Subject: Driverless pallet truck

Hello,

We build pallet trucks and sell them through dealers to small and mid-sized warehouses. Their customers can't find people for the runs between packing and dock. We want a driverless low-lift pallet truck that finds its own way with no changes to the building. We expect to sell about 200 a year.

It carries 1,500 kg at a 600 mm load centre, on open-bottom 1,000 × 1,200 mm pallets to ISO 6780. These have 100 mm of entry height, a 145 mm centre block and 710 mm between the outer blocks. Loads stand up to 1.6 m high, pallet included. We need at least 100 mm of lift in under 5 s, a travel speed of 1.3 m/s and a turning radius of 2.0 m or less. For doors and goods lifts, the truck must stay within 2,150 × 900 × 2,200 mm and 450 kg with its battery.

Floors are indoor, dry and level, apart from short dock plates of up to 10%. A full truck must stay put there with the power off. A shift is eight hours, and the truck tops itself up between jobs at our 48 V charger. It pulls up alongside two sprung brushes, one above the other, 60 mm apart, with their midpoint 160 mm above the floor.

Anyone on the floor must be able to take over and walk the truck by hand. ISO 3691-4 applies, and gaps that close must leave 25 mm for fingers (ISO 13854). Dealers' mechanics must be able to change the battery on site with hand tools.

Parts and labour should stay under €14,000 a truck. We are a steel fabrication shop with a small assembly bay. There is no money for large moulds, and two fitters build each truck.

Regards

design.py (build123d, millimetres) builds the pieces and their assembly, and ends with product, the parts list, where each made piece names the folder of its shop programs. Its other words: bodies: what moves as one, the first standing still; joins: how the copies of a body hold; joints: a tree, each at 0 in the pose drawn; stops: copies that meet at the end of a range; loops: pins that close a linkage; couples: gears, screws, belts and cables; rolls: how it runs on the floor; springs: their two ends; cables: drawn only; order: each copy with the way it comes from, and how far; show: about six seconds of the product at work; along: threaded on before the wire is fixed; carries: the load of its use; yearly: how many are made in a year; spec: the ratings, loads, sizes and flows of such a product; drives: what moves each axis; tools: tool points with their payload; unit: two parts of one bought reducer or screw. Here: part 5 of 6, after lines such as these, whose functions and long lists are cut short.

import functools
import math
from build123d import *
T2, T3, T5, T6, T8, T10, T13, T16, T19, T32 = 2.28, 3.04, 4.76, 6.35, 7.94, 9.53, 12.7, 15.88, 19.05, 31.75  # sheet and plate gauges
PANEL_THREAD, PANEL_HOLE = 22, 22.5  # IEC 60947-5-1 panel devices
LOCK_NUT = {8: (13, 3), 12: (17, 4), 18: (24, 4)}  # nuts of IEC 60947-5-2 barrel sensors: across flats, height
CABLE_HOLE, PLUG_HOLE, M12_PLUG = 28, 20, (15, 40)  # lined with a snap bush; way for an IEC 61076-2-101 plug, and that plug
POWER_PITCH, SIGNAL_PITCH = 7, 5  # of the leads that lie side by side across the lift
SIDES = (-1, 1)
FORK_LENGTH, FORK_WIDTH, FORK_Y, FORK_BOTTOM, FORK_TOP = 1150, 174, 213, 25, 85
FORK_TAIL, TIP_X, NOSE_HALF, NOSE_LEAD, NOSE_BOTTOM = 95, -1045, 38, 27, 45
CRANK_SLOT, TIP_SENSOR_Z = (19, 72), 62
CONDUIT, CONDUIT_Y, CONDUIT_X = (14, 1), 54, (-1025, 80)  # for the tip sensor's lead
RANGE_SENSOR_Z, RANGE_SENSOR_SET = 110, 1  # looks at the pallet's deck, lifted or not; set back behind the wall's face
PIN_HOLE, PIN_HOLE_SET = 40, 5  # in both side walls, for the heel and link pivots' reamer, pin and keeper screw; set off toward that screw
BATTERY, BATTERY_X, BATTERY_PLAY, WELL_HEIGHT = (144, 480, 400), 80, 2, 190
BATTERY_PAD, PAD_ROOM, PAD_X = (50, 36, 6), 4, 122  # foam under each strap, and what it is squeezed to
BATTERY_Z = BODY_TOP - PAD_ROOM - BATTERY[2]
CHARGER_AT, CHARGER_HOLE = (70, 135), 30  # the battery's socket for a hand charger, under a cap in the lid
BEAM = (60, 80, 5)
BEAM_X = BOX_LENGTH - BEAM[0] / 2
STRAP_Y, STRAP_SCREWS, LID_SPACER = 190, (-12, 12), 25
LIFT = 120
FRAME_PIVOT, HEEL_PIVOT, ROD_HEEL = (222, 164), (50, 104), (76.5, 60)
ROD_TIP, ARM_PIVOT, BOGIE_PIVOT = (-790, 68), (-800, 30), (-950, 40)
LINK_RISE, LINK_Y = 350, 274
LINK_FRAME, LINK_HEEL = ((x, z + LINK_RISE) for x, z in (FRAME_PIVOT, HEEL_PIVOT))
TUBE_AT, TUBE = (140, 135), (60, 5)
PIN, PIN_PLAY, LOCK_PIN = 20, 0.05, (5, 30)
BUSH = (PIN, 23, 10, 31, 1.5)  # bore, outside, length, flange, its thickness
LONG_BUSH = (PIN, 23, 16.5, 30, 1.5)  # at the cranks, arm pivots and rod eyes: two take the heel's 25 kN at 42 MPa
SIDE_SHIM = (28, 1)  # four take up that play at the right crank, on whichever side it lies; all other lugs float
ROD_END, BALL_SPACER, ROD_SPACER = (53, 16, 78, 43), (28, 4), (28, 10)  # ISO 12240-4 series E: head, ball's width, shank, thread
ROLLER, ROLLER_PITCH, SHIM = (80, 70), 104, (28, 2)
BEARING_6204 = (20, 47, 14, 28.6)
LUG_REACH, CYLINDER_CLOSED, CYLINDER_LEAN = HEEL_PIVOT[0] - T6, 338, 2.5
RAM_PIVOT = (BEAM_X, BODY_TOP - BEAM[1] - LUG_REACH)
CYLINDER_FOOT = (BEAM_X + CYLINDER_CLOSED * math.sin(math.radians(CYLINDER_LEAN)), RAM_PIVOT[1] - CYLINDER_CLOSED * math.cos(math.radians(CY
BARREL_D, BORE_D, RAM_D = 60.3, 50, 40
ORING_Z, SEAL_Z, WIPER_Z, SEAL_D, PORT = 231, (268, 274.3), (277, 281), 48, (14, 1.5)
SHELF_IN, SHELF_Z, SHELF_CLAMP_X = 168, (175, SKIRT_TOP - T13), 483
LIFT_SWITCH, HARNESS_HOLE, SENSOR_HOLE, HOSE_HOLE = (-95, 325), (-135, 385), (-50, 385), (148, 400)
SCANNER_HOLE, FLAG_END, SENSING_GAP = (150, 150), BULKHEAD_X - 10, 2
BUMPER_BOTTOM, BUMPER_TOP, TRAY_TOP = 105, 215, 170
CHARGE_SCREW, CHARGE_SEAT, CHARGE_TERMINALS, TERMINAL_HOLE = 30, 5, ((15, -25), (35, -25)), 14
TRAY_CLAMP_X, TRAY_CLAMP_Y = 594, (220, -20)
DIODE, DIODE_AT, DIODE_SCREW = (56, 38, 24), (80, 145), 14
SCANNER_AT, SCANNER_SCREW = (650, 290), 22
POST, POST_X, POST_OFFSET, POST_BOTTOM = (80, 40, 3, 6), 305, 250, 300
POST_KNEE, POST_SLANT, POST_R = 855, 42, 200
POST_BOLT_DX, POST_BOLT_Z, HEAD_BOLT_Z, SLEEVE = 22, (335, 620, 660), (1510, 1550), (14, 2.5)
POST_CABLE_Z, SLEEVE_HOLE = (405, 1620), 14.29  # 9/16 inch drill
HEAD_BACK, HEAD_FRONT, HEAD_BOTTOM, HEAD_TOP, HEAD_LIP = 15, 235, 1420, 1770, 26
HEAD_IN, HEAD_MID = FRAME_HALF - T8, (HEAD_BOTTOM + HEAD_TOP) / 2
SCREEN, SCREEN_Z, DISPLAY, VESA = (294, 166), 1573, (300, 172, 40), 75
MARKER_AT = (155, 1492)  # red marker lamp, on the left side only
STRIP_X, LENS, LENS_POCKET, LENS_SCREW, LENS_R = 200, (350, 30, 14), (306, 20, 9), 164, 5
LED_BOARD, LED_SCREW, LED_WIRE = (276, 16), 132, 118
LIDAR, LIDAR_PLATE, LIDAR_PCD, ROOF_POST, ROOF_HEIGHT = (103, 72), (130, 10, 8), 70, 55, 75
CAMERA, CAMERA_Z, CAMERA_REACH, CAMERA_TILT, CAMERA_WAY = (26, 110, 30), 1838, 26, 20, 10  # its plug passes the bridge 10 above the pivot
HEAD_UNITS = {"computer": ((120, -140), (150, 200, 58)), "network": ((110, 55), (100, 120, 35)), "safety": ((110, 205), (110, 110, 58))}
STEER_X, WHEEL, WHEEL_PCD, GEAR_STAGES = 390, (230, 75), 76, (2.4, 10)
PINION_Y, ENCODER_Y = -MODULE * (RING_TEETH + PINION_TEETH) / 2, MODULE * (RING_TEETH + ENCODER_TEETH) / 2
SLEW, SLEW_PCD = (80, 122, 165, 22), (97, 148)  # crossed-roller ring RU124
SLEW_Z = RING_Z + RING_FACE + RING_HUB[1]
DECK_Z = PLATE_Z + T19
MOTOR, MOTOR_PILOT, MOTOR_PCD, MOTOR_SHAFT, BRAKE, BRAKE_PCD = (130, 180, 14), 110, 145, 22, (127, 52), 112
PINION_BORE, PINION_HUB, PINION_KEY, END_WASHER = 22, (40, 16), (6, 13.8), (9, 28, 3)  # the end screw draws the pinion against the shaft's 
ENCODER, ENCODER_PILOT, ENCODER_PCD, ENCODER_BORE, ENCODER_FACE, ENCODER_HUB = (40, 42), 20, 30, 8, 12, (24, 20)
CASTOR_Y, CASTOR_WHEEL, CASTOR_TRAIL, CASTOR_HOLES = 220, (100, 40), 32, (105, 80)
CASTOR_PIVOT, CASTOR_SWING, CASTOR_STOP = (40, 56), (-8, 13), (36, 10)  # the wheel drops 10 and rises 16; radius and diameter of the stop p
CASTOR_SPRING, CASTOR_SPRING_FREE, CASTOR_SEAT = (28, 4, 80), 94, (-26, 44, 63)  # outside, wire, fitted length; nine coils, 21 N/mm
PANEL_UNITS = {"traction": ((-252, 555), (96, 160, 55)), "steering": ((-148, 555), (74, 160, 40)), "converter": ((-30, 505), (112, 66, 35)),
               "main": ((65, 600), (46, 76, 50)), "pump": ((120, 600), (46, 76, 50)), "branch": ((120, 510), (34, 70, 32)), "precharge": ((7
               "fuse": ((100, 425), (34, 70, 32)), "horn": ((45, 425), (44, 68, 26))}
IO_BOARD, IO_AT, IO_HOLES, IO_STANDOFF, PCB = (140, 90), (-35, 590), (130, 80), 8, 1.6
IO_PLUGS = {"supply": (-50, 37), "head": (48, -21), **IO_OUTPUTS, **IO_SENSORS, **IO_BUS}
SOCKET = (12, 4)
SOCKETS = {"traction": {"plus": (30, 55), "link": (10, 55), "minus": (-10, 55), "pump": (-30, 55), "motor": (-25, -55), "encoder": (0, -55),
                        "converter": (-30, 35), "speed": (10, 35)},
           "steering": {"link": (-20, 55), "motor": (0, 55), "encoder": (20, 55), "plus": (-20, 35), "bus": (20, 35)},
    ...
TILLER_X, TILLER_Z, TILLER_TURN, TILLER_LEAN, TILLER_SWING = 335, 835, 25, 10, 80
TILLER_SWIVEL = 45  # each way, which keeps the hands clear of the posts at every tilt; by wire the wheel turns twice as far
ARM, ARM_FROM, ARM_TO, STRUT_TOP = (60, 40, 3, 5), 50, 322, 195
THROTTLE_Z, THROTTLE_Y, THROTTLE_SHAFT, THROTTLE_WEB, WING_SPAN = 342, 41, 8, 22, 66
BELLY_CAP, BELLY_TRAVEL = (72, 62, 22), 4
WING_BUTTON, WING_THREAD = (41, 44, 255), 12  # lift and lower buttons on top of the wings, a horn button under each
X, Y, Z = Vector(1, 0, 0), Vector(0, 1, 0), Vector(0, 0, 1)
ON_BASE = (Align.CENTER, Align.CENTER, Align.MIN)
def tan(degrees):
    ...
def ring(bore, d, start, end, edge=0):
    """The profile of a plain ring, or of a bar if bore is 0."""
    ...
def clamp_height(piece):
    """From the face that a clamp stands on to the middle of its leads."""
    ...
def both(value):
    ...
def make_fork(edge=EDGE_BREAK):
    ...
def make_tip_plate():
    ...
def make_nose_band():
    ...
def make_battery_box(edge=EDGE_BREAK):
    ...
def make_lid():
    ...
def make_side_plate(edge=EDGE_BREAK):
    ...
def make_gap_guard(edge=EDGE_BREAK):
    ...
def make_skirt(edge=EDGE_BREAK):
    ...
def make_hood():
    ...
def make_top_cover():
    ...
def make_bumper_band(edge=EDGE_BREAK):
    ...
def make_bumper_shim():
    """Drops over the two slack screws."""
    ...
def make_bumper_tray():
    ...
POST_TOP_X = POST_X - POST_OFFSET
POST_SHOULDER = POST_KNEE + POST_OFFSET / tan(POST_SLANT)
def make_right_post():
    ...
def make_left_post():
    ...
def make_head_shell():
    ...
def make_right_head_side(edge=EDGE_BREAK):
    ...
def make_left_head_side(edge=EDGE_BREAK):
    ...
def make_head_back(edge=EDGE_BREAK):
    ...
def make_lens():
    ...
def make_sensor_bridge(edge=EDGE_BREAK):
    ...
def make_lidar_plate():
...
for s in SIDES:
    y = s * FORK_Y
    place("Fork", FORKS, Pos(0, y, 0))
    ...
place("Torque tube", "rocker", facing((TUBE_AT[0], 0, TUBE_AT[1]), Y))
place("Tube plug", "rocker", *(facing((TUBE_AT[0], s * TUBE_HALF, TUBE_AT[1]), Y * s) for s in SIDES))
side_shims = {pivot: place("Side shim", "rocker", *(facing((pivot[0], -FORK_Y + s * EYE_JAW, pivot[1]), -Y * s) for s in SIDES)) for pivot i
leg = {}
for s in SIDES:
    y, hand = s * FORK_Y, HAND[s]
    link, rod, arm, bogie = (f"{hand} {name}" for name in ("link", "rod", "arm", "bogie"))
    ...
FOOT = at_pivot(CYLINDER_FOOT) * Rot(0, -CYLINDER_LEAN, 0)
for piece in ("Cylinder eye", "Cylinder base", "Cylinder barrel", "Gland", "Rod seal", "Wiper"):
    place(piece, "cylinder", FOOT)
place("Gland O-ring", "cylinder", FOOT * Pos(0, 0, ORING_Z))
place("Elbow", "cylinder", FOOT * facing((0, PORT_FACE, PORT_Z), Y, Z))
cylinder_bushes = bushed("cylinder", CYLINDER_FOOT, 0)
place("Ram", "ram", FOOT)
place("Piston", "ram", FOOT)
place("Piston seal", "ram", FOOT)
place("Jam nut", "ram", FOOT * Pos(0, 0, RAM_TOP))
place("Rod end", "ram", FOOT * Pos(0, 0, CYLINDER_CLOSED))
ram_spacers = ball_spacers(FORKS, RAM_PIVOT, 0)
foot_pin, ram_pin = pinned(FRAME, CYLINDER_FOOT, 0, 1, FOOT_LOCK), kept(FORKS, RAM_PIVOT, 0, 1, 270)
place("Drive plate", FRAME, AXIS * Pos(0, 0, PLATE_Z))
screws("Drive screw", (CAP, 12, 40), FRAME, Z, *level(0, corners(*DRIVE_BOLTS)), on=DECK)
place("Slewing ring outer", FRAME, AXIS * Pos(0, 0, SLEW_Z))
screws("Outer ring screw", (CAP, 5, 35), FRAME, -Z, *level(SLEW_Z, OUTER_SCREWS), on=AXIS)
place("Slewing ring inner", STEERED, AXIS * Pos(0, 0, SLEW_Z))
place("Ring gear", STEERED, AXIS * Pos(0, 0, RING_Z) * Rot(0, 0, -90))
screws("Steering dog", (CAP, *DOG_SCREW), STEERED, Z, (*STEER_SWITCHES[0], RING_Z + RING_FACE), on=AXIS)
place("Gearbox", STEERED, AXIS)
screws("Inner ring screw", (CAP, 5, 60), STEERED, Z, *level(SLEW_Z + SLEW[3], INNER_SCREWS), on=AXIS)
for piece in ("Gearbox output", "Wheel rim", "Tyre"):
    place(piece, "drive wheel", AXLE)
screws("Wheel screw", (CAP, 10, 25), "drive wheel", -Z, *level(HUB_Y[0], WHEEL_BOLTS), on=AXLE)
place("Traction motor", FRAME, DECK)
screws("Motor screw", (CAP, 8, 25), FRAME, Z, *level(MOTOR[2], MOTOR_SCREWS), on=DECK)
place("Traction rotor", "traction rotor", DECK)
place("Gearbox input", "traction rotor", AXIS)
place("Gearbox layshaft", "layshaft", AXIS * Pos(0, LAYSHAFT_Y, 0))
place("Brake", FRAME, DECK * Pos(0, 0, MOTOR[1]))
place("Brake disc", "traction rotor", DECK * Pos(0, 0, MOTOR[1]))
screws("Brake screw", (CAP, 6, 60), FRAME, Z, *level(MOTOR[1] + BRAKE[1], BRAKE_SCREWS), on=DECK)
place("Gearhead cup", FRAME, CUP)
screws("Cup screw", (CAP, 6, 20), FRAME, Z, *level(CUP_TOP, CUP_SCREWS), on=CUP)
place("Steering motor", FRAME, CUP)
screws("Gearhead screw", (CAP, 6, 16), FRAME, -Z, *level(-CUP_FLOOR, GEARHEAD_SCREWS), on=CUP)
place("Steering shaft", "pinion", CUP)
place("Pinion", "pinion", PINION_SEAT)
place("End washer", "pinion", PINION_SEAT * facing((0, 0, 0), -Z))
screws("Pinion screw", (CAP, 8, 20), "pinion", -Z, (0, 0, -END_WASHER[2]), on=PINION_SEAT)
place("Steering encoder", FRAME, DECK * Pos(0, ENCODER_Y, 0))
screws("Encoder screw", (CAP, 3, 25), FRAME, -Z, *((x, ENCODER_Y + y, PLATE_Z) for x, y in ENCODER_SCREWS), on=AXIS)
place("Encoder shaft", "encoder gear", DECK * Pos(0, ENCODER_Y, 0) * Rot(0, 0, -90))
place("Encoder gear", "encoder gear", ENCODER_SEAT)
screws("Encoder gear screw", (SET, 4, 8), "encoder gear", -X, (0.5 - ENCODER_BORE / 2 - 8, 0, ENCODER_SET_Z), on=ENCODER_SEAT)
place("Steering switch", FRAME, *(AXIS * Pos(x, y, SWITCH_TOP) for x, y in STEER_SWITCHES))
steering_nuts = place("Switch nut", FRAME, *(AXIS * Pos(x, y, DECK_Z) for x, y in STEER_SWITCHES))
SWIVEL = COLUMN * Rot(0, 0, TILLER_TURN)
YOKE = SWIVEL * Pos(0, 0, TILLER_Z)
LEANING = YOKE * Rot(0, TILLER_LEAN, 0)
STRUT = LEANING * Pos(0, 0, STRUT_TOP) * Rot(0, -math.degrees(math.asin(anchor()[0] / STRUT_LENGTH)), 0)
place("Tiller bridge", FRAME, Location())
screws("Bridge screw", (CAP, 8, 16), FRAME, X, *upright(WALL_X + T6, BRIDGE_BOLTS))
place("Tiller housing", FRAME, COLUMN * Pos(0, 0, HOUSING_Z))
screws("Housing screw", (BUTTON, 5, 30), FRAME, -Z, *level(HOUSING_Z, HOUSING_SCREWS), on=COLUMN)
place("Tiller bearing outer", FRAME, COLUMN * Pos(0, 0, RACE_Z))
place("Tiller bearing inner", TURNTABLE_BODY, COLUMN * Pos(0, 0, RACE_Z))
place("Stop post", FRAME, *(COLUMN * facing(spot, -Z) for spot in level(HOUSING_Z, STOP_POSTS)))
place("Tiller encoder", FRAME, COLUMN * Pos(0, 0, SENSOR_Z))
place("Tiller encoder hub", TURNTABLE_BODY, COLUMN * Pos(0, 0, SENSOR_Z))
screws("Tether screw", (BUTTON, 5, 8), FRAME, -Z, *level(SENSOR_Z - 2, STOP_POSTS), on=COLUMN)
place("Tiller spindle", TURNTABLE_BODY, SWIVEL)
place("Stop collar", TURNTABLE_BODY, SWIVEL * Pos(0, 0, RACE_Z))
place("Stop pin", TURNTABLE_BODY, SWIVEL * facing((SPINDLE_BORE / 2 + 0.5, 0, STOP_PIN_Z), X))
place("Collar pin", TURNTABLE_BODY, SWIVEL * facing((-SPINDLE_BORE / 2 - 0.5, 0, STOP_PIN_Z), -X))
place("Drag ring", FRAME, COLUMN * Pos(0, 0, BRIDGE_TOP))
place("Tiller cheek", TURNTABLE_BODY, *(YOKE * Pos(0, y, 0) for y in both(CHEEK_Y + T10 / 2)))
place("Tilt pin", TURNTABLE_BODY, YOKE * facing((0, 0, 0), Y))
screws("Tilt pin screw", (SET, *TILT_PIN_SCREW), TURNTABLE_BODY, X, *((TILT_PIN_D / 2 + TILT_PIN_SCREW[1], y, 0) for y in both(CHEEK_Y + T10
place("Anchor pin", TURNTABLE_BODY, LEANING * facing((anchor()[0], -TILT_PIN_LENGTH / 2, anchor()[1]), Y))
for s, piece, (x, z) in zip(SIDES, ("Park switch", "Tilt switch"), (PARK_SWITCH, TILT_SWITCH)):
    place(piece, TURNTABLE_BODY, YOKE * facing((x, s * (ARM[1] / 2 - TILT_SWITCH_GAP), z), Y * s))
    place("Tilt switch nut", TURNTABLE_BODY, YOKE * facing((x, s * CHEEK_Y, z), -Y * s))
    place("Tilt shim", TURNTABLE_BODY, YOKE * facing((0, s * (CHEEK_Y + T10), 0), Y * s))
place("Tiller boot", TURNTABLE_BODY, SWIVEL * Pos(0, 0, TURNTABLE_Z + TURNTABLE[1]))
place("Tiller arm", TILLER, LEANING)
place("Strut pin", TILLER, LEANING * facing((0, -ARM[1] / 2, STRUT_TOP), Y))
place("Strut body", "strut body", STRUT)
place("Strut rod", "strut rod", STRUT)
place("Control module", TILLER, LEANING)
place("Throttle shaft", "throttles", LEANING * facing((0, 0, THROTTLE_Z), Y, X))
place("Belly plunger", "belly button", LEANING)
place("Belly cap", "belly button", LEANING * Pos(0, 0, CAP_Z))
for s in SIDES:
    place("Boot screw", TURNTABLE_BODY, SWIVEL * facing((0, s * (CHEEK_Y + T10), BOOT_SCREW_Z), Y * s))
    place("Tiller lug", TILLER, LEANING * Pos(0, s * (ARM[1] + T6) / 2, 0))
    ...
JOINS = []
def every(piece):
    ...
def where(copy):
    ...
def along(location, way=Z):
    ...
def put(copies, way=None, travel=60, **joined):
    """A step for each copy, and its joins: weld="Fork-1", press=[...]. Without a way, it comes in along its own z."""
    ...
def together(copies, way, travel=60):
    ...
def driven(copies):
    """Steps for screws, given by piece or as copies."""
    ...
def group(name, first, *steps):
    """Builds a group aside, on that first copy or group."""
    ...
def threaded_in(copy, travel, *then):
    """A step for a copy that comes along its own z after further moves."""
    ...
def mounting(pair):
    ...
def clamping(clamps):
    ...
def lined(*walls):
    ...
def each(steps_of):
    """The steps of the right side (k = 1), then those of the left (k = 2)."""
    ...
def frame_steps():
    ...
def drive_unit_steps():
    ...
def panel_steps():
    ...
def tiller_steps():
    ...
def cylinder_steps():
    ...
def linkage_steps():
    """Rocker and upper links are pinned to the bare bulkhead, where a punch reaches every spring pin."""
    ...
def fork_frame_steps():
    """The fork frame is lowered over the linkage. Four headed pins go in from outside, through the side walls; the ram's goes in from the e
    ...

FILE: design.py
def head_steps():
    JOINS.extend([nut, "Head shell-1", "press"] for nut in shell_nuts)

    def post(k, s):
        name, low = f"{HAND[s].title()} post-1", 2 * len(POST_BOLT_Z)
        return group(f"{HAND[s]} post", name, put(post_sleeves[s], travel=45, weld=name), put(post_plugs[s], travel=18, press=name)) + together([f"@{HAND[s]} post"],
                Y * s) + driven(post_screws[s][:low])

    return [*each(post),
            *group("head", "Head shell-1", each(lambda k, s: put(HEAD_SIDES[k - 1], Y * s, weld="Head shell-1")),
                   [step for nut in shell_nuts for step in threaded_in(nut, 8, Z * (HEAD_MID - where(nut).position.Z), -X * 260)], lined("Head shell-1"),
                   put("Low camera-1", X), driven("Low camera screw"), [step for device in head_devices for step in mounting(device)],
                   [{"put": [f"{piece}-1"], "path": [[0, 0, HEAD_LIP + 4], [-220, 0, 0]]} for piece in HEAD_PIECES.values()], driven("Floor screw"),
                   together(["Display-1", "Screen-1"], X), put("Display clamp-1", -X, 240), driven("Display screw"),
                   put(every("LED board")), driven("Strip screw"), put(every("Lens")), driven("Lens screw"), put(every("Lamp hood"), Z), driven("Lamp hood screw"),
                   group("sensor bridge", "Sensor bridge-1", put(bridge_nuts, travel=8, press="Sensor bridge-1")), together(["@sensor bridge"], Z), driven("Foot screw"),
                   put("Camera bracket-1", X), driven("Camera bracket screw"), lined("Camera bracket-1"), put("Depth camera-1", along(where("Depth camera-1"), X)), driven("Camera screw"),
                   group("lidar", "Lidar plate-1", together(["Lidar-1", "Lidar window-1"], Z), driven("Lidar screw")), together(["@lidar"], Z), driven("Plate screw"),
                   put(every("Roof post"), travel=10), put("Lidar roof-1"), driven("Roof screw")),
            *together(["@head"], X, 120), *each(lambda k, s: driven(post_screws[s][2 * len(POST_BOLT_Z):])),
            *(step for side in HEAD_SIDES for bush in snap_bushes[side] for step in threaded_in(bush, 14, -X * 80)), *put("Head back-1", -X), *driven("Back screw")]


def cover_steps():
    return [*group("bumper", "Bumper band-1", put("Bumper tray-1", Z, weld="Bumper band-1"), put("Bumper stay-1", -Z, weld="Bumper tray-1"),
                   put(every("Scanner"), -Z), driven("Scanner screw"), together(["Charge contacts-1", *every("Charge plate")], Y), driven("Contact screw"),
                   put("Charge diode-1", travel=20), [step for screw in every("Diode screw") for step in threaded_in(screw, 34, -Z * 100)], clamping(tray_clamps)),
            *together(["@bumper"], X, 260), *driven("Stay screw"), *put(every("Bumper shim"), Z, 70), *driven("Bumper screw"),
            *group("top cover", "Top cover-1", mounting(body_stop)), {"put": ["@top cover"], "path": [[0, 0, 80], [-300, 0, 0]]}, *driven("Cover screw"),
            *group("hood", "Hood-1", mounting(key_switch)), *together(["@hood"], X, 160), *driven("Hood screw")]


ORDER = frame_steps() + drive_unit_steps() + panel_steps() + tiller_steps() + cylinder_steps() + linkage_steps() + fork_frame_steps() + head_steps() + cover_steps()
JOINS += [["Cross beam-1", "Battery box-1", "weld"], ["Tiller bearing outer-1", "Tiller housing-1", "press"], ["Tiller bearing inner-1", "Tiller spindle-1", "press"],
          ["Tiller encoder hub-1", "Tiller spindle-1", "clamp"], *([snap_bushes[side][0], side, "press"] for side in HEAD_SIDES)]


# ======== Joints

def spot_on(location, *point):
    return list((location * Pos(*point)).position)


def xz(pivot, y=0):
    return [pivot[0], y, pivot[1]]


def joint(name, on, moves, at, axis, kind="hinge", **more):
    return {"name": name, "type": kind, "on": on, "moves": moves, "at": list(at), "axis": list(axis), **more}


def loop(first, second, at, axis=Y):
    return {"between": [first, second], "at": list(at), "axis": list(axis)}


def arm_swing(lift):
    """How far the roller arms have turned at that lift, to a tenth of a degree."""
    reach, rise = math.dist(ARM_PIVOT, BOGIE_PIVOT), BOGIE_PIVOT[1] - ARM_PIVOT[1]
    return round(math.degrees(math.asin((lift - rise) / reach) + math.asin(rise / reach)), 1)


TILT_AXIS = along(YOKE, Y)
JOINTS = [
    joint("cylinder pivot", FRAME, "cylinder", xz(CYLINDER_FOOT), Y),
    joint("lift", "cylinder", "ram", xz(RAM_PIVOT), along(FOOT), "slide", range=[0, LIFT]),
    joint("rocker pivot", FRAME, "rocker", xz(FRAME_PIVOT), Y),
    joint("heel pivot", "rocker", FORKS, xz(HEEL_PIVOT), Y),
    joint("steering", FRAME, STEERED, (STEER_X, 0, SLEW_Z), Z, range=[-90, 90]),
    joint("traction", STEERED, "drive wheel", (STEER_X, 0, AXLE_Z), Y),
    joint("traction rotor", FRAME, "traction rotor", (STEER_X, 0, DECK_Z), Z),
    joint("layshaft", STEERED, "layshaft", (STEER_X, LAYSHAFT_Y, MESH_Z[0]), Z),
    joint("steering pinion", FRAME, "pinion", (STEER_X, PINION_Y, DECK_Z), Z),
    joint("steering encoder", FRAME, "encoder gear", (STEER_X, ENCODER_Y, DECK_Z), Z),
    joint("tiller swivel", FRAME, TURNTABLE_BODY, (TILLER_X, 0, RACE_Z), Z, range=[end - TILLER_TURN for end in both(TILLER_SWIVEL)], holds_by=["Drag ring-1", "Tiller spindle-1"]),
    # A hand holds the tiller down; the gas spring, with 8 N m against its weight's 5.6, raises it to its stop
    joint("tiller tilt", TURNTABLE_BODY, TILLER, YOKE.position, TILT_AXIS, range=[0, TILLER_SWING], holds_by="hand"),
    joint("strut pivot", TILLER, "strut body", STRUT.position, TILT_AXIS),
    joint("strut stroke", "strut body", "strut rod", spot_on(STRUT, 0, 0, -110), along(STRUT), "slide", range=[0, 45]),
    # Springs inside the control module return the throttles and the belly button when the hand lets go
    joint("throttle", TILLER, "throttles", spot_on(LEANING, 0, 0, THROTTLE_Z), TILT_AXIS, range=[-35, 35], holds_by="hand"),
    joint("belly button", TILLER, "belly button", spot_on(LEANING, 0, 0, MODULE_TOP), -along(LEANING), "slide", range=[0, BELLY_TRAVEL], holds_by="hand")]
LOOPS = [loop("ram", FORKS, xz(RAM_PIVOT)), loop("strut rod", TURNTABLE_BODY, spot_on(STRUT, 0, 0, -STRUT_LENGTH), TILT_AXIS)]
WHEELS, SPRINGS = [["traction", "Tyre-1"]], []
for k, s in enumerate(SIDES, 1):
    y, hand = s * FORK_Y, HAND[s]
    JOINTS += [joint(f"{hand} link pivot", FRAME, f"{hand} link", xz(LINK_FRAME, s * LINK_Y), Y),
               joint(f"{hand} rod pivot", "rocker", f"{hand} rod", xz(ROD_HEEL, y), Y),
               joint(f"{hand} arm pivot", FORKS, f"{hand} arm", xz(ARM_PIVOT, y), Y),
               # A bogie rocks freely on its pin; its range here is the turn that keeps it level on a flat floor
               joint(f"{hand} bogie", f"{hand} arm", f"{hand} bogie", xz(BOGIE_PIVOT, y), Y, range=[0, arm_swing(LIFT)], after={"lift": LIFT}, holds_by="load"),
               *(joint(roller["body"], f"{hand} bogie", roller["body"], roller["at"], Y) for roller in leg[s]["rollers"]),
               joint(f"{hand} castor swivel", FRAME, f"{hand} castor", (STEER_X, s * CASTOR_Y, SHELF_Z[0] - 10), Z),
               joint(f"{hand} suspension", f"{hand} castor", f"{hand} castor arm", spot_on(where(f"Castor arm-{k}"), *xz(CASTOR_PIVOT)), Y, range=list(CASTOR_SWING)),
               joint(f"{hand} castor wheel", f"{hand} castor arm", f"{hand} castor wheel", where(f"Castor wheel-{k}").position, Y)]
    SPRINGS += [{"copy": spring, "from": [f"{hand} castor arm", spot_on(where(spring), 0, 0, 0)], "to": [f"{hand} castor", spot_on(where(spring), 0, 0, CASTOR_SPRING[2])]}
                for spring in every("Castor spring")[2 * k - 2:2 * k]]
    LOOPS += [loop(f"{hand} link", FORKS, xz(LINK_HEEL, s * LINK_Y)), loop(f"{hand} rod", f"{hand} arm", xz(ROD_TIP, y))]
    WHEELS += [[f"{hand} castor wheel", f"Castor wheel-{k}"], *([roller["body"], roller["roller"]] for roller in leg[s]["rollers"])]


def lifting(heights):
    return [{"move": {"lift": lift, "right bogie": arm_swing(lift), "left bogie": arm_swing(lift)}, "seconds": 0.2, "steady": True} for lift in heights]


# ======== Cables and hose

RED, DARK_LEAD, SERVO_LEAD, GREY_LEAD, HOSE = "#b3202a plastic", "black rubber", "#d9731a plastic", "#55585e plastic", "black rubber"
UNIT_PIECES, UNITS = PANEL_PIECES | HEAD_PIECES, PANEL_UNITS | HEAD_UNITS


def on(copy, *point):
    """A point of that copy, and the body that carries it."""
    return next(body for body, names in BODIES.items() if copy in names), Vector(*spot_on(where(copy), *point))


def socket(kind, name):
    return on(f"{UNIT_PIECES[kind]}-1", *SOCKETS[kind][name], UNITS[kind][1][2] + SOCKET[1])


def plug(name):
    return on("IO board-1", *IO_PLUGS[name], PCB)


def lead(d, finish, *corners):
    """A cable from end to end, each corner rounded to three diameters. A corner without a body is tied to the drive frame."""
    bodies, spots = zip(*(corner if len(corner) == 2 else (FRAME, Vector(*corner)) for corner in corners))
    ways = [(b - a).normalized() for a, b in zip(spots, spots[1:])]
    through = [(bodies[0], spots[0], ways[0])]
    for body, spot, before, after in zip(bodies[1:], spots[1:], ways, ways[1:]):
        reach = 3.3 * d * tan(before.get_angle(after) / 2)
        through += [(body, spot - before * reach, before), (body, spot + after * reach, after)]
    through.append((bodies[-1], spots[-1], ways[-1]))
    return {"d": d, "finish": finish, "through": [[body, [round(v, 2) for v in spot], [round(v, 4) for v in way]] for body, spot, way in through]}


def on_forks(*corners):
    return [(FORKS, Vector(*corner)) for corner in corners]


def leaving(end, x=None, z=None):
    """A socket or plug, and the corner at which its lead has come straight out to that x or z."""
    return [end, (x or end[1].X, end[1].Y, z or end[1].Z)]


def entering(end, **corner):
    return leaving(end, **corner)[::-1]


def from_battery(k):
    """From the plug on the battery down through the clamp on the well, round a hanging loop that gives the lift its slack, and into the gland."""
    y, z, x, top = HARNESS_HOLE[0] + k * POWER_PITCH, HARNESS_HOLE[1], WELL_FRONT + clamp_height("Power clamp"), BATTERY[2] + 15
    gap = (BATTERY_X + BATTERY[0] / 2 + BEAM_X - BEAM[0] / 2) / 2
    return [on("Battery-1", BATTERY_PLUG[1], y, top), *on_forks((gap, y, BATTERY_Z + top), (gap, y, 600), (x, y, 520), (x, y, 455)), (172, y, 320), (226, y, 320), (226, y, z)]

HOSE_X = CYLINDER_FOOT[0] - (HOSE_HOLE[1] - CYLINDER_FOOT[1]) * tan(CYLINDER_LEAN)
SIGNAL_X = WELL_FRONT + clamp_height("Signal clamp")


def over_to_board(k, name):
    """Through the clamp on the well, round a standing loop and through the gland, to a plug of the IO board."""
    y, z = SENSOR_HOLE[0] + k * SIGNAL_PITCH, SENSOR_HOLE[1]
    return [*on_forks((SIGNAL_X, y, 400)), (172, y, 520), (226, y, 520), (226, y, z), (304, y, z), (304, y, 430), (314, y + 6, 462), (314, y + 6, 520), *entering(plug(name), x=314)]


def from_tip(k, s):
    """Through a fork's conduit, up behind the heel, through the clamp under the battery floor and along the well."""
    y, under = s * (FORK_Y - CONDUIT_Y), FLOOR_Z - clamp_height("Signal clamp")
    return [on(f"Tip sensor-{k}", 0, 0, -45),
            *on_forks((-1092, s * FORK_Y, TIP_SENSOR_Z), (TIP_X, y, CONDUIT_Z), (103, y, CONDUIT_Z), (103, y, under), (180, y, under), (180, y, 325), (SIGNAL_X, y - s * 12, 350),
                      (SIGNAL_X, SENSOR_HOLE[0] + s * SIGNAL_PITCH, 350)), *over_to_board(s, f"{HAND[s]} tip")]


def up_post(s, dx, dz):
    """Through the side plate, up a post and down into the head; dx and dz are the lead's place in the holes."""
    y, low, high, inside = s * (POST_Y + 6 - dz), POST_CABLE_Z[0] + dz, POST_CABLE_Z[1] - dz, s * (280 + dz)
    return [(POST_X + dx, inside, low), (POST_X + dx, y, low), (POST_X + dx, y, POST_KNEE + dx / 2), (POST_TOP_X + dx, y, POST_SHOULDER + dx / 2), (POST_TOP_X + dx, y, high),
            (POST_TOP_X + dx, inside, high), (POST_TOP_X + dx, inside, 1560)]


SHELF_LEAD_Y = SHELF_IN - clamp_height("Power clamp")


def from_scanner(k, s):
    """Through the skirt and the clamp on the drive shelf, clear of the steered wheel and the castor."""
    x = SHELF_CLAMP_X + 5
    return [on(f"Scanner-{k}", 0, -s * 30, -12), (SCANNER_AT[0], s * 155, SCANNER_HOLE[1]), (x, s * 155, SCANNER_HOLE[1]), (x, s * SHELF_LEAD_Y, 215), (x, s * SHELF_LEAD_Y, 285), (x, s * 276, 285),
            (POST_X + 4, s * 276, 285), *up_post(s, 4, -4)]


TRAY_LEAD_X, TRAY_LEAD_Z = [TRAY_CLAMP_X + dx for dx in both(POWER_PITCH)], TRAY_TOP - T3 - clamp_height("Power clamp")


def from_contacts(k, y):
    """From a terminal of the charging contacts, up to the clamps under the tray, and along it as far as y."""
    x, z = CHARGE_TERMINALS[k]
    return [on("Charge contacts-1", x, -20, z), on("Charge contacts-1", x, -45, z), (TRAY_LEAD_X[k], 260, TRAY_LEAD_Z), (TRAY_LEAD_X[k], y, TRAY_LEAD_Z)]


def charge_way(s):
    x = SHELF_CLAMP_X - 5
    return [(x, s * 146, DIODE_AT[1]), (x, s * SHELF_LEAD_Y, 215), (x, s * SHELF_LEAD_Y, 350)]


def in_yoke(*corners):
    """Corners of a lead between the tiller's cheeks, about the tilt pin."""
    return [on("Tiller spindle-1", x, y, TILLER_Z + z) for x, y, z in corners]


def down_spindle(x, y):
    return [*in_yoke((x, y, -42)), spot_on(SWIVEL, x, y, 665)]


def wing_lead(shell, side):
    x, y, z = WING_BUTTON
    return lead(2, GREY_LEAD, *(on(shell, u, side * v, w) for u, v, w in ((x - 18, y, z), (16, y, z), (16, 28, z + 30), (16, 28, ARM_TO + 6), (16, ARM[1] / 2, ARM_TO + 6))))


# Rails
#   48 V: battery, 46 Ah, 100 A fuse, 16 mm2. Behind the main contactor: the traction drive (36 A rated, 90 A for 20 s, 105 A for 3 s; 16 mm2), a 20 A fuse for the steering drive (10 A, 20 A peak;
#     2.5 mm2), and a 40 A fuse and the pump contactor for the pump motor (24 A; 6 mm2). The key charges the drives' capacitors through 47 ohm before the main contactor closes.
#     The charging contacts (60 A; 16 mm2) reach the battery through a diode, so that they are dead off the charger, and the fuse. A hand charger plugs into the battery itself.
#   24 V: converter, 10 A, fed through the 10 A control fuse and the key switch. The IO board takes 3.9 A, the head 3.8 A (computer, switch and safety controller in a chain).
#     On the board, a 4 A fuse guards the coils; resettable fuses guard the sensors (0.5 A) and the bus nodes with the drives' logic (1.5 A).
#   24 V safe: force-guided relays K1 (in the feed) and K2 (in the return) of the IO board, 3 A, for the brake, the pump contactor and the lowering valve.
#   5 V: regulator on the IO board, 0.1 A, for its controller and CAN transceiver. A dual TVS guards the bus at each of its seven plugs.
# Stops
#   Both stop buttons and both scanners reach the safety controller on two channels each. It lets the drive brake, watches the speed fall, and then drops two outputs: each holds
#     one relay and one torque-off channel of both drives. Its third output holds the main contactor, which the stop buttons drop and the scanners leave in.
#     It restarts only if the break contacts of K1, K2 and both contactors have closed.
#   With the key at "manual" the scanners keep a short field in front of the bumper, for the operator's feet, and the speed is held to 0.3 m/s.
#   The scanners do not see the fork lane. Forks first, the safety controller holds the truck to 0.3 m/s in every mode (ISO 3691-4), by the direction and speed in the sin/cos
#     signals and the safe steering angle, and the horn sounds; it stops in 65 mm. Each tip sensor is on while 200 mm ahead of it are clear: either going off stops that travel.
#   Beside the charger, at the same creep speed, the left scanner changes to a field that leaves the charger out.
#   The tiller has two channels, each on only while it sees steel. Automatic travel needs park on and tilt off, manual travel tilt on and park off.
#     Both off (tiller right down, broken lead, dead switch) brakes; both on (shorted output) is a fault that stops the truck until it is mended.
# Drivers and inputs
#   Traction and steering motor: their drives, by a motor and an encoder cable each. Brake, contactor coils, lowering valve, horn: low-side switches Q1 to Q5 of the IO board.
#   Steering and lift switches, tilt and park switch, fork tip and range sensors: the IO board's ten inputs. Drives, battery, tiller module, both absolute encoders, safety controller: CAN.
#   Tilt switch, park switch and both tip sensors also run straight on, each by its own core of the board's head cable, to inputs of the safety controller.
#   Lift, lower and horn buttons: the tiller module. Lidar and cameras: the PoE switch. Display: the computer.
#   Scanners, stop and start buttons, the key's mode contacts, the traction encoder's sin/cos signals, lamps and light strips: the safety controller.
# Leads that run together are tied into looms.
CABLES = [
    lead(12, HOSE, on("Elbow-1", 26, 0, 17), (PACK.X + PACK_PORT, *HOSE_HOLE), (HOSE_X, *HOSE_HOLE), (HOSE_X, PORT_FACE + 17, HOSE_HOLE[1]), on("Elbow-2", 26, 0, 17)),
    # 48 V
    lead(8, RED, *from_battery(1), (318, -128, 385), (318, 25, 385), *entering(socket("fuse", "battery"), x=342)),
    lead(8, DARK_LEAD, *from_battery(-1), (318, -142, 385), (318, -205, 385), (358, -262, 440), *entering(socket("traction", "minus"), x=358)),
    lead(8, RED, *leaving(socket("fuse", "main"), x=360), *entering(socket("main", "fuse"), x=360)),
    lead(8, RED, *leaving(socket("main", "drive"), x=385), (385, 55, 675), (385, -222, 675), *entering(socket("traction", "plus"), x=385)),
    lead(8, RED, *leaving(socket("main", "branch"), x=380), *entering(socket("branch", "main"), x=380)),
    lead(6, RED, *leaving(socket("branch", "pump"), x=350), *entering(socket("pump", "branch"), x=350)),
    lead(6, RED, *leaving(socket("pump", "motor"), x=390), (390, 201, 615), *entering(on("Power pack-1", 52, -14, 115), x=390)),
    lead(6, DARK_LEAD, *leaving(socket("traction", "pump"), x=410), (410, -282, 690), (410, 150, 690), *entering(on("Power pack-1", 52, 14, 115), x=410)),
    lead(4, RED, *leaving(socket("branch", "steering"), x=400), (400, 130, 645), (400, -168, 645), *entering(socket("steering", "plus"), x=400)),
    lead(4, DARK_LEAD, *leaving(socket("traction", "link"), x=345), (345, -242, 640), (345, -168, 640), *entering(socket("steering", "link"), x=345)),
    lead(8, RED, *from_contacts(0, 120), *entering(on("Charge diode-1", -18, 0, DIODE[2]), x=TRAY_LEAD_X[0])),
    lead(8, RED, on("Charge diode-1", DIODE[0] / 2, 0, 18), on("Charge diode-1", 146 - DIODE_AT[0], 0, 18), *charge_way(1), *entering(socket("fuse", "charge"), x=450)),
    lead(8, DARK_LEAD, *from_contacts(1, -60), (TRAY_LEAD_X[1], -146, DIODE_AT[1]), *charge_way(-1), (420, -227, 430), *entering(socket("traction", "charge"), x=420)),
    lead(3, RED, *leaving(socket("fuse", "key"), x=420), (420, 110, 700), (420, -180, 700), *entering(on("Key switch-1", 4, 4, -36), z=700)),
    lead(3, RED, *leaving(on("Key switch-1", -4, 4, -36), z=705), (395, 85, 705), (395, 85, 495), *entering(socket("precharge", "key"), x=325)),
    lead(3, RED, *leaving(socket("precharge", "main"), x=345), *entering(socket("main", "precharge"), x=345)),
    lead(3, RED, *leaving(socket("precharge", "converter"), x=321), *entering(socket("converter", "plus"), x=321)),
    lead(3, DARK_LEAD, *leaving(socket("converter", "minus"), x=340), (340, -200, 495), (340, -282, 560), *entering(socket("traction", "converter"), x=340)),
    # Motors
    lead(11, SERVO_LEAD, *leaving(socket("traction", "motor"), x=465), (455, -270, 580), (455, -60, 580), (465, -60, DECK_Z + 148), on("Traction motor-1", 75, -22, 148)),
    lead(6, SERVO_LEAD, *leaving(socket("traction", "encoder"), x=465), (465, -252, DECK_Z + 123), on("Traction motor-1", 75, -22, 123)),
    lead(7, SERVO_LEAD, *leaving(socket("steering", "motor"), x=STEER_X), on("Steering motor-1", 0, -13, 233)),
    lead(5, SERVO_LEAD, *leaving(socket("steering", "encoder"), x=STEER_X), on("Steering motor-1", 0, 7, 233)),
    # Up the posts
    lead(7, DARK_LEAD, *leaving(socket("converter", "head"), x=335), (335, -60, 440), (301, -110, 440), (301, -200, 440), *up_post(-1, -4, -4),
         *entering(socket("computer", "supply"), z=1520)),
    lead(6, GREY_LEAD, *from_scanner(1, -1), (59, 100, 1540), *entering(socket("safety", "right scanner"), z=1540)),
    lead(4, GREY_LEAD, *leaving(on("Key switch-1", 0, -5, -36), z=700), (370, -295, 660), (370, -295, 450), (301, -284, 440), *up_post(-1, -4, 4), (45, 100, 1550),
         *entering(socket("safety", "mode"), z=1550)),
    lead(5, GREY_LEAD, *leaving(socket("traction", "speed"), x=348), (348, -242, 460), (309, -255, 430), *up_post(-1, 4, 4), (55, 100, 1560), *entering(socket("safety", "speed"), z=1560)),
    lead(7, GREY_LEAD, *leaving(plug("head"), x=312), (312, 30, 470), (335, 120, 465), (335, 190, 430), (301, 230, 401), *up_post(1, -4, -4)[1:], *entering(socket("safety", "board"), z=1525)),
    lead(6, GREY_LEAD, *from_scanner(2, 1), *entering(socket("safety", "left scanner"), z=1515)),
    lead(4, GREY_LEAD, *leaving(on("Stop button-1", 0, 0, -36), z=680), (330, 155, 650), (330, 155, 445), (305, 250, 430), *up_post(1, 0, 4),
         *entering(socket("safety", "cover stop"), z=1505)),
    # IO board
    lead(5, DARK_LEAD, *leaving(socket("converter", "board"), x=328), *entering(plug("supply"), x=328)),
    lead(5, GREY_LEAD, on("Control module-1", -20, 2, ARM_TO - 14), on("Tiller arm-1", -20, 2, ARM_FROM - 15), *in_yoke((-28, 0, 18), (-28, 0, -8)), *down_spindle(-2, 0),
         *entering(plug("tiller"), x=320)),
    lead(2.5, GREY_LEAD, on("Tilt switch-1", 0, 0, -16), *in_yoke(xz(TILT_SWITCH, -6), (10, -6, 8), (10, -6, -18)), *down_spindle(2.5, -1.5), (320, 4, 640), *entering(plug("tilt"), x=320)),
    lead(2.5, GREY_LEAD, on("Park switch-1", 0, 0, -16), *in_yoke(xz(PARK_SWITCH, 6), (-12, 6, -18)), *down_spindle(2.5, 1.5), (326, 10, 640), *entering(plug("park"), x=320)),
    *(wing_lead(shell, side) for shell in every("Tiller shell") for side in SIDES),
    lead(4, GREY_LEAD, *leaving(on("Tiller encoder-1", 0, 20, -20), z=660), *entering(plug("tiller angle"), x=330)),
    lead(4, GREY_LEAD, *from_battery(0), (335, -135, 385), (335, -99, 420), *entering(plug("battery"), x=335)),
    *(lead(4, GREY_LEAD, *from_tip(k, s)) for k, s in enumerate(SIDES, 1)),
    lead(4, GREY_LEAD, on("Range sensor-1", 0, 0, -55), *on_forks((85, 0, RANGE_SENSOR_Z), (85, 0, 290), (180, SENSOR_HOLE[0], 290), (180, SENSOR_HOLE[0], 325), (SIGNAL_X, SENSOR_HOLE[0], 360)),
         *over_to_board(0, "range")),
    lead(4, GREY_LEAD, *leaving(on("Lift switch-1", 0, 0, 0), x=290), (290, -80, 400), (310, -86, 460), *entering(plug("lift low"), x=310)),
    lead(4, GREY_LEAD, *leaving(on("Lift switch-2", 0, 0, 0), x=295), (315, -92, 525), *entering(plug("lift high"), x=315)),
    lead(4, GREY_LEAD, *leaving(on("Steering switch-1", 0, 0, 0), z=365), (308, 30, 400), (308, 10, 460), *entering(plug("centre"), x=308)),
    lead(4, GREY_LEAD, *leaving(on("Steering switch-2", 0, 0, 0), z=585), (312, -23, 585), *entering(plug("right limit"), x=312)),
    lead(4, GREY_LEAD, *leaving(on("Steering switch-3", 0, 0, 0), z=400), (320, -20, 450), *entering(plug("left limit"), x=315)),
    lead(4, GREY_LEAD, *leaving(on("Steering encoder-1", 0, 0, ENCODER[1]), z=425), (330, 45, 480), *entering(plug("steering angle"), x=330)),
    lead(5, GREY_LEAD, *leaving(plug("traction"), x=352), (352, -110, 575), (352, -190, 575), *entering(socket("traction", "bus"), x=352)),
    lead(5, GREY_LEAD, *leaving(plug("steering"), x=340), (340, -92, 550), (340, -135, 550), *entering(socket("steering", "bus"), x=340)),
    lead(4, DARK_LEAD, *leaving(plug("brake"), x=350), *entering(on("Brake-1", -40, -20, BRAKE[1]), z=590)),
    lead(4, DARK_LEAD, *leaving(plug("main"), x=340), *entering(socket("main", "coil"), x=340)),
    lead(4, DARK_LEAD, *leaving(plug("pump"), x=365), (365, 95, 635), *entering(socket("pump", "coil"), x=365)),
    lead(4, DARK_LEAD, *leaving(plug("valve"), x=408), *entering(on("Power pack-1", 85, 10, 18), z=627)),
    lead(4, DARK_LEAD, *leaving(plug("horn"), x=325), (325, 35, 540), *entering(socket("horn", "board"), x=318)),
    # Head
    lead(4, DARK_LEAD, *leaving(socket("computer", "onward"), z=1500), *entering(socket("network", "supply"), z=1500)),
    lead(4, DARK_LEAD, *leaving(socket("network", "onward"), z=1520), *entering(socket("safety", "supply"), z=1520)),
    lead(6, GREY_LEAD, *leaving(socket("computer", "network"), z=1520), *entering(socket("network", "computer"), z=1520)),
    lead(6, GREY_LEAD, *leaving(socket("network", "safety"), z=1510), *entering(socket("safety", "network"), z=1510)),
    lead(6, GREY_LEAD, *leaving(socket("computer", "display"), z=SCREEN_Z), *entering(on("Display-1", 0, 0, -DISPLAY[2]), x=160)),
    lead(6, GREY_LEAD, *leaving(socket("network", "lidar"), z=1680), *entering(on("Lidar-1", -4, 0, 0), z=1730)),
    lead(5, GREY_LEAD, *leaving(socket("network", "depth camera"), z=1680), (150, 0, 1740), on("Depth camera-1", -87, 0, 0), on("Depth camera-1", 4 - CAMERA[0] / 2 - M12_PLUG[1], 0, 0)),
    lead(5, GREY_LEAD, *leaving(socket("network", "low camera"), z=1495), (177, 0, 1495), *entering(on("Low camera-1", -M12_PLUG[1], 0, 18), x=177)),
    *(lead(3, DARK_LEAD, *leaving(socket("network", f"{HAND[s]} antenna"), z=1580), *entering(on(f"Antenna-{k}", 0, 0, -22), z=1710)) for k, s in enumerate(SIDES, 1)),
    lead(4, GREY_LEAD, *leaving(socket("safety", "red"), z=1650), (100, 100, 1700), *entering(on("Red lamp-1", 0, 0, -24), z=1720)),
    lead(4, GREY_LEAD, *leaving(socket("safety", "green"), z=1650), *entering(on("Green lamp-1", 0, 0, -24), z=1720)),
    lead(3, GREY_LEAD, *leaving(socket("safety", "marker"), z=1515), (MARKER_AT[0], 255, 1515), on("Marker lamp-1", 0, 0, -42), on("Marker lamp-1", 0, 0, -24)),
    lead(4, GREY_LEAD, *leaving(socket("safety", "right strip"), z=1690), (STRIP_X, 100, HEAD_MID + LED_WIRE), on("LED board-1", LED_WIRE, 0, 0)),
    lead(4, GREY_LEAD, *leaving(socket("safety", "left strip"), z=1730), (STRIP_X, 245, 1730), (STRIP_X, 285, HEAD_MID + LED_WIRE), on("LED board-2", LED_WIRE, 0, 0)),
    lead(4, GREY_LEAD, *leaving(socket("safety", "stop"), z=1700), *entering(on("Stop button-2", 0, 0, -36), x=165)),
    lead(4, GREY_LEAD, *leaving(socket("safety", "start"), z=1558), *entering(on("Start button-1", 0, 0, -36), x=175))]


def copies(piece, part=None):
    part = part or make_screw(*SCREWS[piece])
    return [location * part for location in PLACES[piece]]


if __name__ == "__main__":
    assembly = Compound(children=[
        *copies("Bulkhead", make_bulkhead()),  # Bulkhead
        *copies("Side plate", make_side_plate()),  # Side plate
        *copies("Skirt", make_skirt()),  # Skirt
        *copies("Castor shelf", make_castor_shelf()),  # Castor shelf
        *copies("Drive shelf", make_drive_shelf()),  # Drive shelf
        *copies("Drive boss", make_drive_boss()),  # Drive boss
        *copies("Gap guard", make_gap_guard()),  # Gap guard
        *copies("Frame lug", make_frame_lug()),  # Frame lug
        *copies("Link lug", make_link_lug()),  # Link lug
        *copies("Cylinder lug", make_cylinder_lug()),  # Cylinder lug
        *copies("Hood rail", make_hood_rail()),  # Hood rail
        *copies("Bush", make_bush(*BUSH)),  # Bush
        *copies("Lift switch", round_part(*ring(0, 12, -30, 0))),  # Lift switch
        *copies("Switch nut", make_nut(12, *LOCK_NUT[12])),  # Switch nut
        *copies("Castor plate", make_castor_plate()),  # Castor plate
        *copies("Castor fork", make_castor_fork()),  # Castor fork
        *copies("Castor arm", make_castor_arm()),  # Castor arm
        *copies("Castor spring", round_part(*ring(CASTOR_SPRING[0] - 2 * CASTOR_SPRING[1], CASTOR_SPRING[0], 0, CASTOR_SPRING[2]))),  # Castor spring
        *copies("Castor wheel", make_castor_wheel()),  # Castor wheel
        *copies("Castor screw"),  # Castor screw
        *copies("Power pack", make_power_pack()),  # Power pack
        *copies("Elbow", make_elbow()),  # Elbow
        *copies("Pack screw"),  # Pack screw
        *copies("Electrical panel", make_electrical_panel()),  # Electrical panel
        *copies("Panel screw"),  # Panel screw
        *copies("Traction drive", make_panel_unit("traction")),  # Traction drive
        *copies("Unit screw"),  # Unit screw
        *copies("Steering drive", make_panel_unit("steering")),  # Steering drive
        *copies("Converter", make_panel_unit("converter")),  # Converter
        *copies("Main contactor", make_panel_unit("main")),  # Main contactor
        *copies("Pump contactor", make_panel_unit("pump")),  # Pump contactor
        *copies("Fuse holder", make_panel_unit("fuse")),  # Fuse holder
        *copies("Branch fuse holder", make_panel_unit("branch")),  # Branch fuse holder
        *copies("Precharge resistor", make_panel_unit("precharge")),  # Precharge resistor
        *copies("Horn", make_panel_unit("horn")),  # Horn
        *copies("Board spacer", make_spacer(3, 5.5, IO_STANDOFF, 4)),  # Board spacer
        *copies("IO board", make_io_board()),  # IO board
        *copies("Board screw"),  # Board screw
        *copies("Hood", make_hood()),  # Hood
        *copies("Hood screw"),  # Hood screw
        *copies("Key switch", make_panel_device((29, 0), (29, 5, 1.5), (16, 5), (16, 8))),  # Key switch
        *copies("Panel nut", make_nut(PANEL_THREAD, 27, 5)),  # Panel nut
        *copies("Top cover", make_top_cover()),  # Top cover
        *copies("Cover screw"),  # Cover screw
        *copies("Stop button", make_stop_button()),  # Stop button
        *copies("Bumper band", make_bumper_band()),  # Bumper band
        *copies("Bumper tray", make_bumper_tray()),  # Bumper tray
        *copies("Bumper stay", make_bumper_stay()),  # Bumper stay

        *copies("Bumper shim", make_bumper_shim()),  # Bumper shim
        *copies("Bumper screw"),  # Bumper screw
        *copies("Stay screw"),  # Stay screw
        *copies("Scanner", make_scanner()),  # Scanner
        *copies("Scanner screw"),  # Scanner screw
        *copies("Charge contacts", make_charge_contacts()),  # Charge contacts
        *copies("Charge plate", make_charge_plate()),  # Charge plate
        *copies("Contact screw"),  # Contact screw
        *copies("Charge diode", make_charge_diode()),  # Charge diode
        *copies("Diode screw"),  # Diode screw
        *copies("Right post", make_right_post()),  # Right post
        *copies("Post sleeve", make_post_sleeve()),  # Post sleeve
        *copies("Post screw"),  # Post screw
        *copies("Post plug", make_post_plug()),  # Post plug
        *copies("Right head side", make_right_head_side()),  # Right head side
        *copies("Left head side", make_left_head_side()),  # Left head side
        *copies("Marker lamp", make_panel_device((29, 0), (29, 3), (24, 3), (24, 6), (16, 10), depth=24)),  # Marker lamp
        *copies("LED board", make_led_board()),  # LED board
        *copies("Lens", make_lens()),  # Lens
        *copies("Strip screw"),  # Strip screw
        *copies("Lens screw"),  # Lens screw
        *copies("Lamp hood", make_lamp_hood()),  # Lamp hood
        *copies("Left post", make_left_post()),  # Left post
        *copies("Head shell", make_head_shell()),  # Head shell
        *copies("Head back", make_head_back()),  # Head back
        *copies("Back screw"),  # Back screw
        *copies("Display", make_display()),  # Display
        *copies("Screen", make_screen()),  # Screen
        *copies("Display clamp", make_display_clamp()),  # Display clamp
        *copies("Display screw"),  # Display screw
        *copies("Start button", make_panel_device((29, 0), (29, 5, 1.5), (21, 5), (21, 7))),  # Start button
        *copies("Red lamp", make_lamp()),  # Red lamp
        *copies("Green lamp", make_lamp()),  # Green lamp
        *copies("Antenna", make_panel_device((28, 0), (28, 10), (22, 16), (18, 72, 3), depth=22)),  # Antenna
        *copies("Low camera", make_low_camera()),  # Low camera
        *copies("Low camera screw"),  # Low camera screw
        *copies("Computer", make_head_unit("computer")),  # Computer
        *copies("Floor screw"),  # Floor screw
        *copies("Network switch", make_head_unit("network")),  # Network switch
        *copies("Safety controller", make_head_unit("safety")),  # Safety controller
        *copies("Lamp hood screw"),  # Lamp hood screw
        *copies("Sensor bridge", make_sensor_bridge()),  # Sensor bridge
        *copies("Foot screw"),  # Foot screw
        *copies("Lidar plate", make_lidar_plate()),  # Lidar plate
        *copies("Plate screw"),  # Plate screw
        *copies("Lidar", make_lidar()),  # Lidar
        *copies("Lidar window", make_lidar_window()),  # Lidar window
        *copies("Lidar screw"),  # Lidar screw
        *copies("Roof post", make_spacer(5, 8, ROOF_HEIGHT, 8)),  # Roof post
        *copies("Lidar roof", make_lidar_roof()),  # Lidar roof
        *copies("Roof screw"),  # Roof screw
        *copies("Camera bracket", make_camera_bracket()),  # Camera bracket
        *copies("Camera bracket screw"),  # Camera bracket screw
        *copies("Depth camera", make_depth_camera()),  # Depth camera
        *copies("Camera screw"),  # Camera screw
        *copies("Rivet bush", make_rivet_bush(5)),  # Rivet bush
        *copies("Small rivet bush", make_rivet_bush(4)),  # Small rivet bush
        *copies("Cable bush", make_bush(CABLE_HOLE - 3, CABLE_HOLE, 14, CABLE_HOLE + 4, 1.5)),  # Cable bush
        *copies("Power gland", make_cable_gland((-POWER_PITCH, 8), (0, 4), (POWER_PITCH, 8))),  # Power gland
        *copies("Signal gland", make_cable_gland((-SIGNAL_PITCH, 4), (0, 4), (SIGNAL_PITCH, 4))),  # Signal gland
        *copies("Power clamp", make_cable_clamp("Power clamp")),  # Power clamp
        *copies("Signal clamp", make_cable_clamp("Signal clamp")),  # Signal clamp
        *copies("Clamp screw"),  # Clamp screw
        *copies("Blanking plug", make_round_plug(PIN_HOLE, PIN_HOLE + 4, 8, 1.5)),  # Blanking plug
        *copies("Socket cap", make_round_plug(CHARGER_HOLE, CHARGER_HOLE + 4, 8, 1.5)),  # Socket cap
        *copies("Conduit", make_conduit()),  # Conduit
        *copies("Battery box", make_battery_box()),  # Battery box
        *copies("Battery floor", make_battery_floor()),  # Battery floor
        *copies("Battery well", make_battery_well()),  # Battery well
        *copies("Cross beam", make_cross_beam()),  # Cross beam
        *copies("Lift flag", make_lift_flag()),  # Lift flag
        *copies("Fork lug", make_fork_lug()),  # Fork lug
        *copies("Range sensor", round_part(*ring(0, 18, -55, 0))),  # Range sensor
        *copies("Range sensor nut", make_nut(18, *LOCK_NUT[18])),  # Range sensor nut
        *copies("Battery", make_battery()),  # Battery
        *copies("Lid", make_lid()),  # Lid
        *copies("Fork", make_fork()),  # Fork
        *copies("Tip plate", make_tip_plate()),  # Tip plate
        *copies("Nose band", make_nose_band()),  # Nose band
        *copies("Tip sensor", round_part(*ring(0, 12, -45, 0))),  # Tip sensor
        *copies("Stiffener", make_stiffener()),  # Stiffener
        *copies("Fork cheek", make_fork_cheek()),  # Fork cheek
        *copies("Heel packer", make_heel_packer()),  # Heel packer
        *copies("Heel lug", make_heel_lug()),  # Heel lug
        *copies("Battery strap", make_battery_strap()),  # Battery strap
        *copies("Battery pad", Box(*BATTERY_PAD, align=ON_BASE)),  # Battery pad
        *copies("Strap screw"),  # Strap screw
        *copies("Lid spacer", make_spacer(6, 14, LID_SPACER, 6)),  # Lid spacer
        *copies("Lid screw"),  # Lid screw
        *copies("Torque tube", make_torque_tube()),  # Torque tube
        *copies("Tube plug", make_round_plug(TUBE[0] - 2 * TUBE[1], TUBE[0], 14, 3)),  # Tube plug
        *copies("Crank plate", make_crank_plate()),  # Crank plate
        *copies("Link pin", make_link_pin()),  # Link pin
        *copies("Crank pin", make_crank_pin()),  # Crank pin
        *copies("Heel pin", make_heel_pin()),  # Heel pin
        *copies("Fork pin", make_fork_pin()),  # Fork pin
        *copies("Keeper screw"),  # Keeper screw
        *copies("Tip pin", make_tip_pin()),  # Tip pin
        *copies("Long bush", make_bush(*LONG_BUSH)),  # Long bush
        *copies("Side shim", round_part(*ring(PIN + 0.1, SIDE_SHIM[0], 0, SIDE_SHIM[1]))),  # Side shim
        *copies("Spring pin", round_part(*ring(3, LOCK_PIN[0], *both(LOCK_PIN[1] / 2), 0.3))),  # Spring pin
        *copies("Upper link", make_upper_link()),  # Upper link
        *copies("Push rod", make_push_rod()),  # Push rod
        *copies("Jam nut", make_nut(20, 30, 10)),  # Jam nut
        *copies("Rod end", make_rod_end()),  # Rod end
        *copies("Ball spacer", round_part(*ring(PIN + 0.1, BALL_SPACER[0], 0, BALL_SPACER[1]))),  # Ball spacer
        *copies("Rod spacer", round_part(*ring(PIN + 0.1, ROD_SPACER[0], 0, ROD_SPACER[1]))),  # Rod spacer
        *copies("Rod eye", make_rod_eye()),  # Rod eye
        *copies("Arm hub", make_arm_hub()),  # Arm hub
        *copies("Arm shaft", make_arm_shaft()),  # Arm shaft
        *copies("Arm plate", make_arm_plate()),  # Arm plate
        *copies("Arm lug", make_arm_lug()),  # Arm lug
        *copies("Left arm lug", make_left_arm_lug()),  # Left arm lug
        *copies("Bogie pin", make_bogie_pin()),  # Bogie pin
        *copies("Bogie plate", make_bogie_plate()),  # Bogie plate
        *copies("Load roller", make_roller()),  # Load roller
        *copies("Roller bearing outer", round_part(*ring(BEARING_6204[3] + 0.4, BEARING_6204[1], 0, BEARING_6204[2]))),  # Roller bearing outer
        *copies("Roller bearing inner", round_part(*ring(BEARING_6204[0], BEARING_6204[3], 0, BEARING_6204[2]))),  # Roller bearing inner
        *copies("Shim", round_part(*ring(PIN + 0.1, SHIM[0], 0, SHIM[1]))),  # Shim
        *copies("Roller axle", make_roller_axle()),  # Roller axle
        *copies("Bearing spacer", make_bearing_spacer()),  # Bearing spacer
        *copies("Cylinder eye", make_cylinder_eye()),  # Cylinder eye
        *copies("Cylinder base", make_cylinder_base()),  # Cylinder base
        *copies("Cylinder barrel", make_cylinder_barrel()),  # Cylinder barrel
        *copies("Gland", make_gland()),  # Gland
        *copies("Rod seal", round_part(*ring(RAM_D - 1.25, SEAL_D, SEAL_Z[0] + 0.6, SEAL_Z[1] - 0.6))),  # Rod seal
        *copies("Wiper", round_part(*ring(RAM_D - 0.4, SEAL_D, WIPER_Z[0] + 0.3, WIPER_Z[1] - 0.3))),  # Wiper
        *copies("Gland O-ring", Torus((45.5 + 2.5) / 2, 2.5 / 2)),  # Gland O-ring
        *copies("Ram", make_ram()),  # Ram
        *copies("Piston", make_piston()),  # Piston
        *copies("Piston seal", round_part(*ring(PISTON_SEAL[0], BORE_D + 1.2, PISTON_SEAL[1] + 0.5, PISTON_SEAL[2] - 0.5))),  # Piston seal
        *copies("Drive plate", make_drive_plate()),  # Drive plate
        *copies("Drive screw"),  # Drive screw
        *copies("Slewing ring outer", make_slewing_ring(SLEW[1] + 0.2, SLEW[2], OUTER_SCREWS)),  # Slewing ring outer
        *copies("Outer ring screw"),  # Outer ring screw
        *copies("Slewing ring inner", make_slewing_ring(SLEW[0], SLEW[1], INNER_SCREWS)),  # Slewing ring inner
        *copies("Ring gear", make_ring_gear()),  # Ring gear
        *copies("Steering dog"),  # Steering dog
        *copies("Gearbox", make_gearbox()),  # Gearbox
        *copies("Inner ring screw"),  # Inner ring screw
        *copies("Gearbox output", make_gearbox_output()),  # Gearbox output
        *copies("Wheel rim", make_wheel_rim()),  # Wheel rim
        *copies("Tyre", make_tyre()),  # Tyre
        *copies("Wheel screw"),  # Wheel screw
        *copies("Traction motor", make_traction_motor()),  # Traction motor
        *copies("Motor screw"),  # Motor screw
        *copies("Traction rotor", make_motor_rotor()),  # Traction rotor
        *copies("Gearbox input", make_gearbox_input()),  # Gearbox input
        *copies("Gearbox layshaft", make_gearbox_layshaft()),  # Gearbox layshaft
        *copies("Brake", make_brake()),  # Brake
        *copies("Brake disc", make_brake_disc()),  # Brake disc
        *copies("Brake screw"),  # Brake screw
        *copies("Gearhead cup", make_gearhead_cup()),  # Gearhead cup
        *copies("Cup screw"),  # Cup screw
        *copies("Steering motor", make_steering_motor()),  # Steering motor
        *copies("Gearhead screw"),  # Gearhead screw
        *copies("Steering shaft", make_steering_shaft()),  # Steering shaft
        *copies("Pinion", make_pinion()),  # Pinion
        *copies("End washer", round_part(*ring(*END_WASHER[:2], 0, END_WASHER[2]))),  # End washer
        *copies("Pinion screw"),  # Pinion screw
        *copies("Steering encoder", make_encoder()),  # Steering encoder
        *copies("Encoder screw"),  # Encoder screw
        *copies("Encoder shaft", make_encoder_shaft()),  # Encoder shaft
        *copies("Encoder gear", make_encoder_gear()),  # Encoder gear
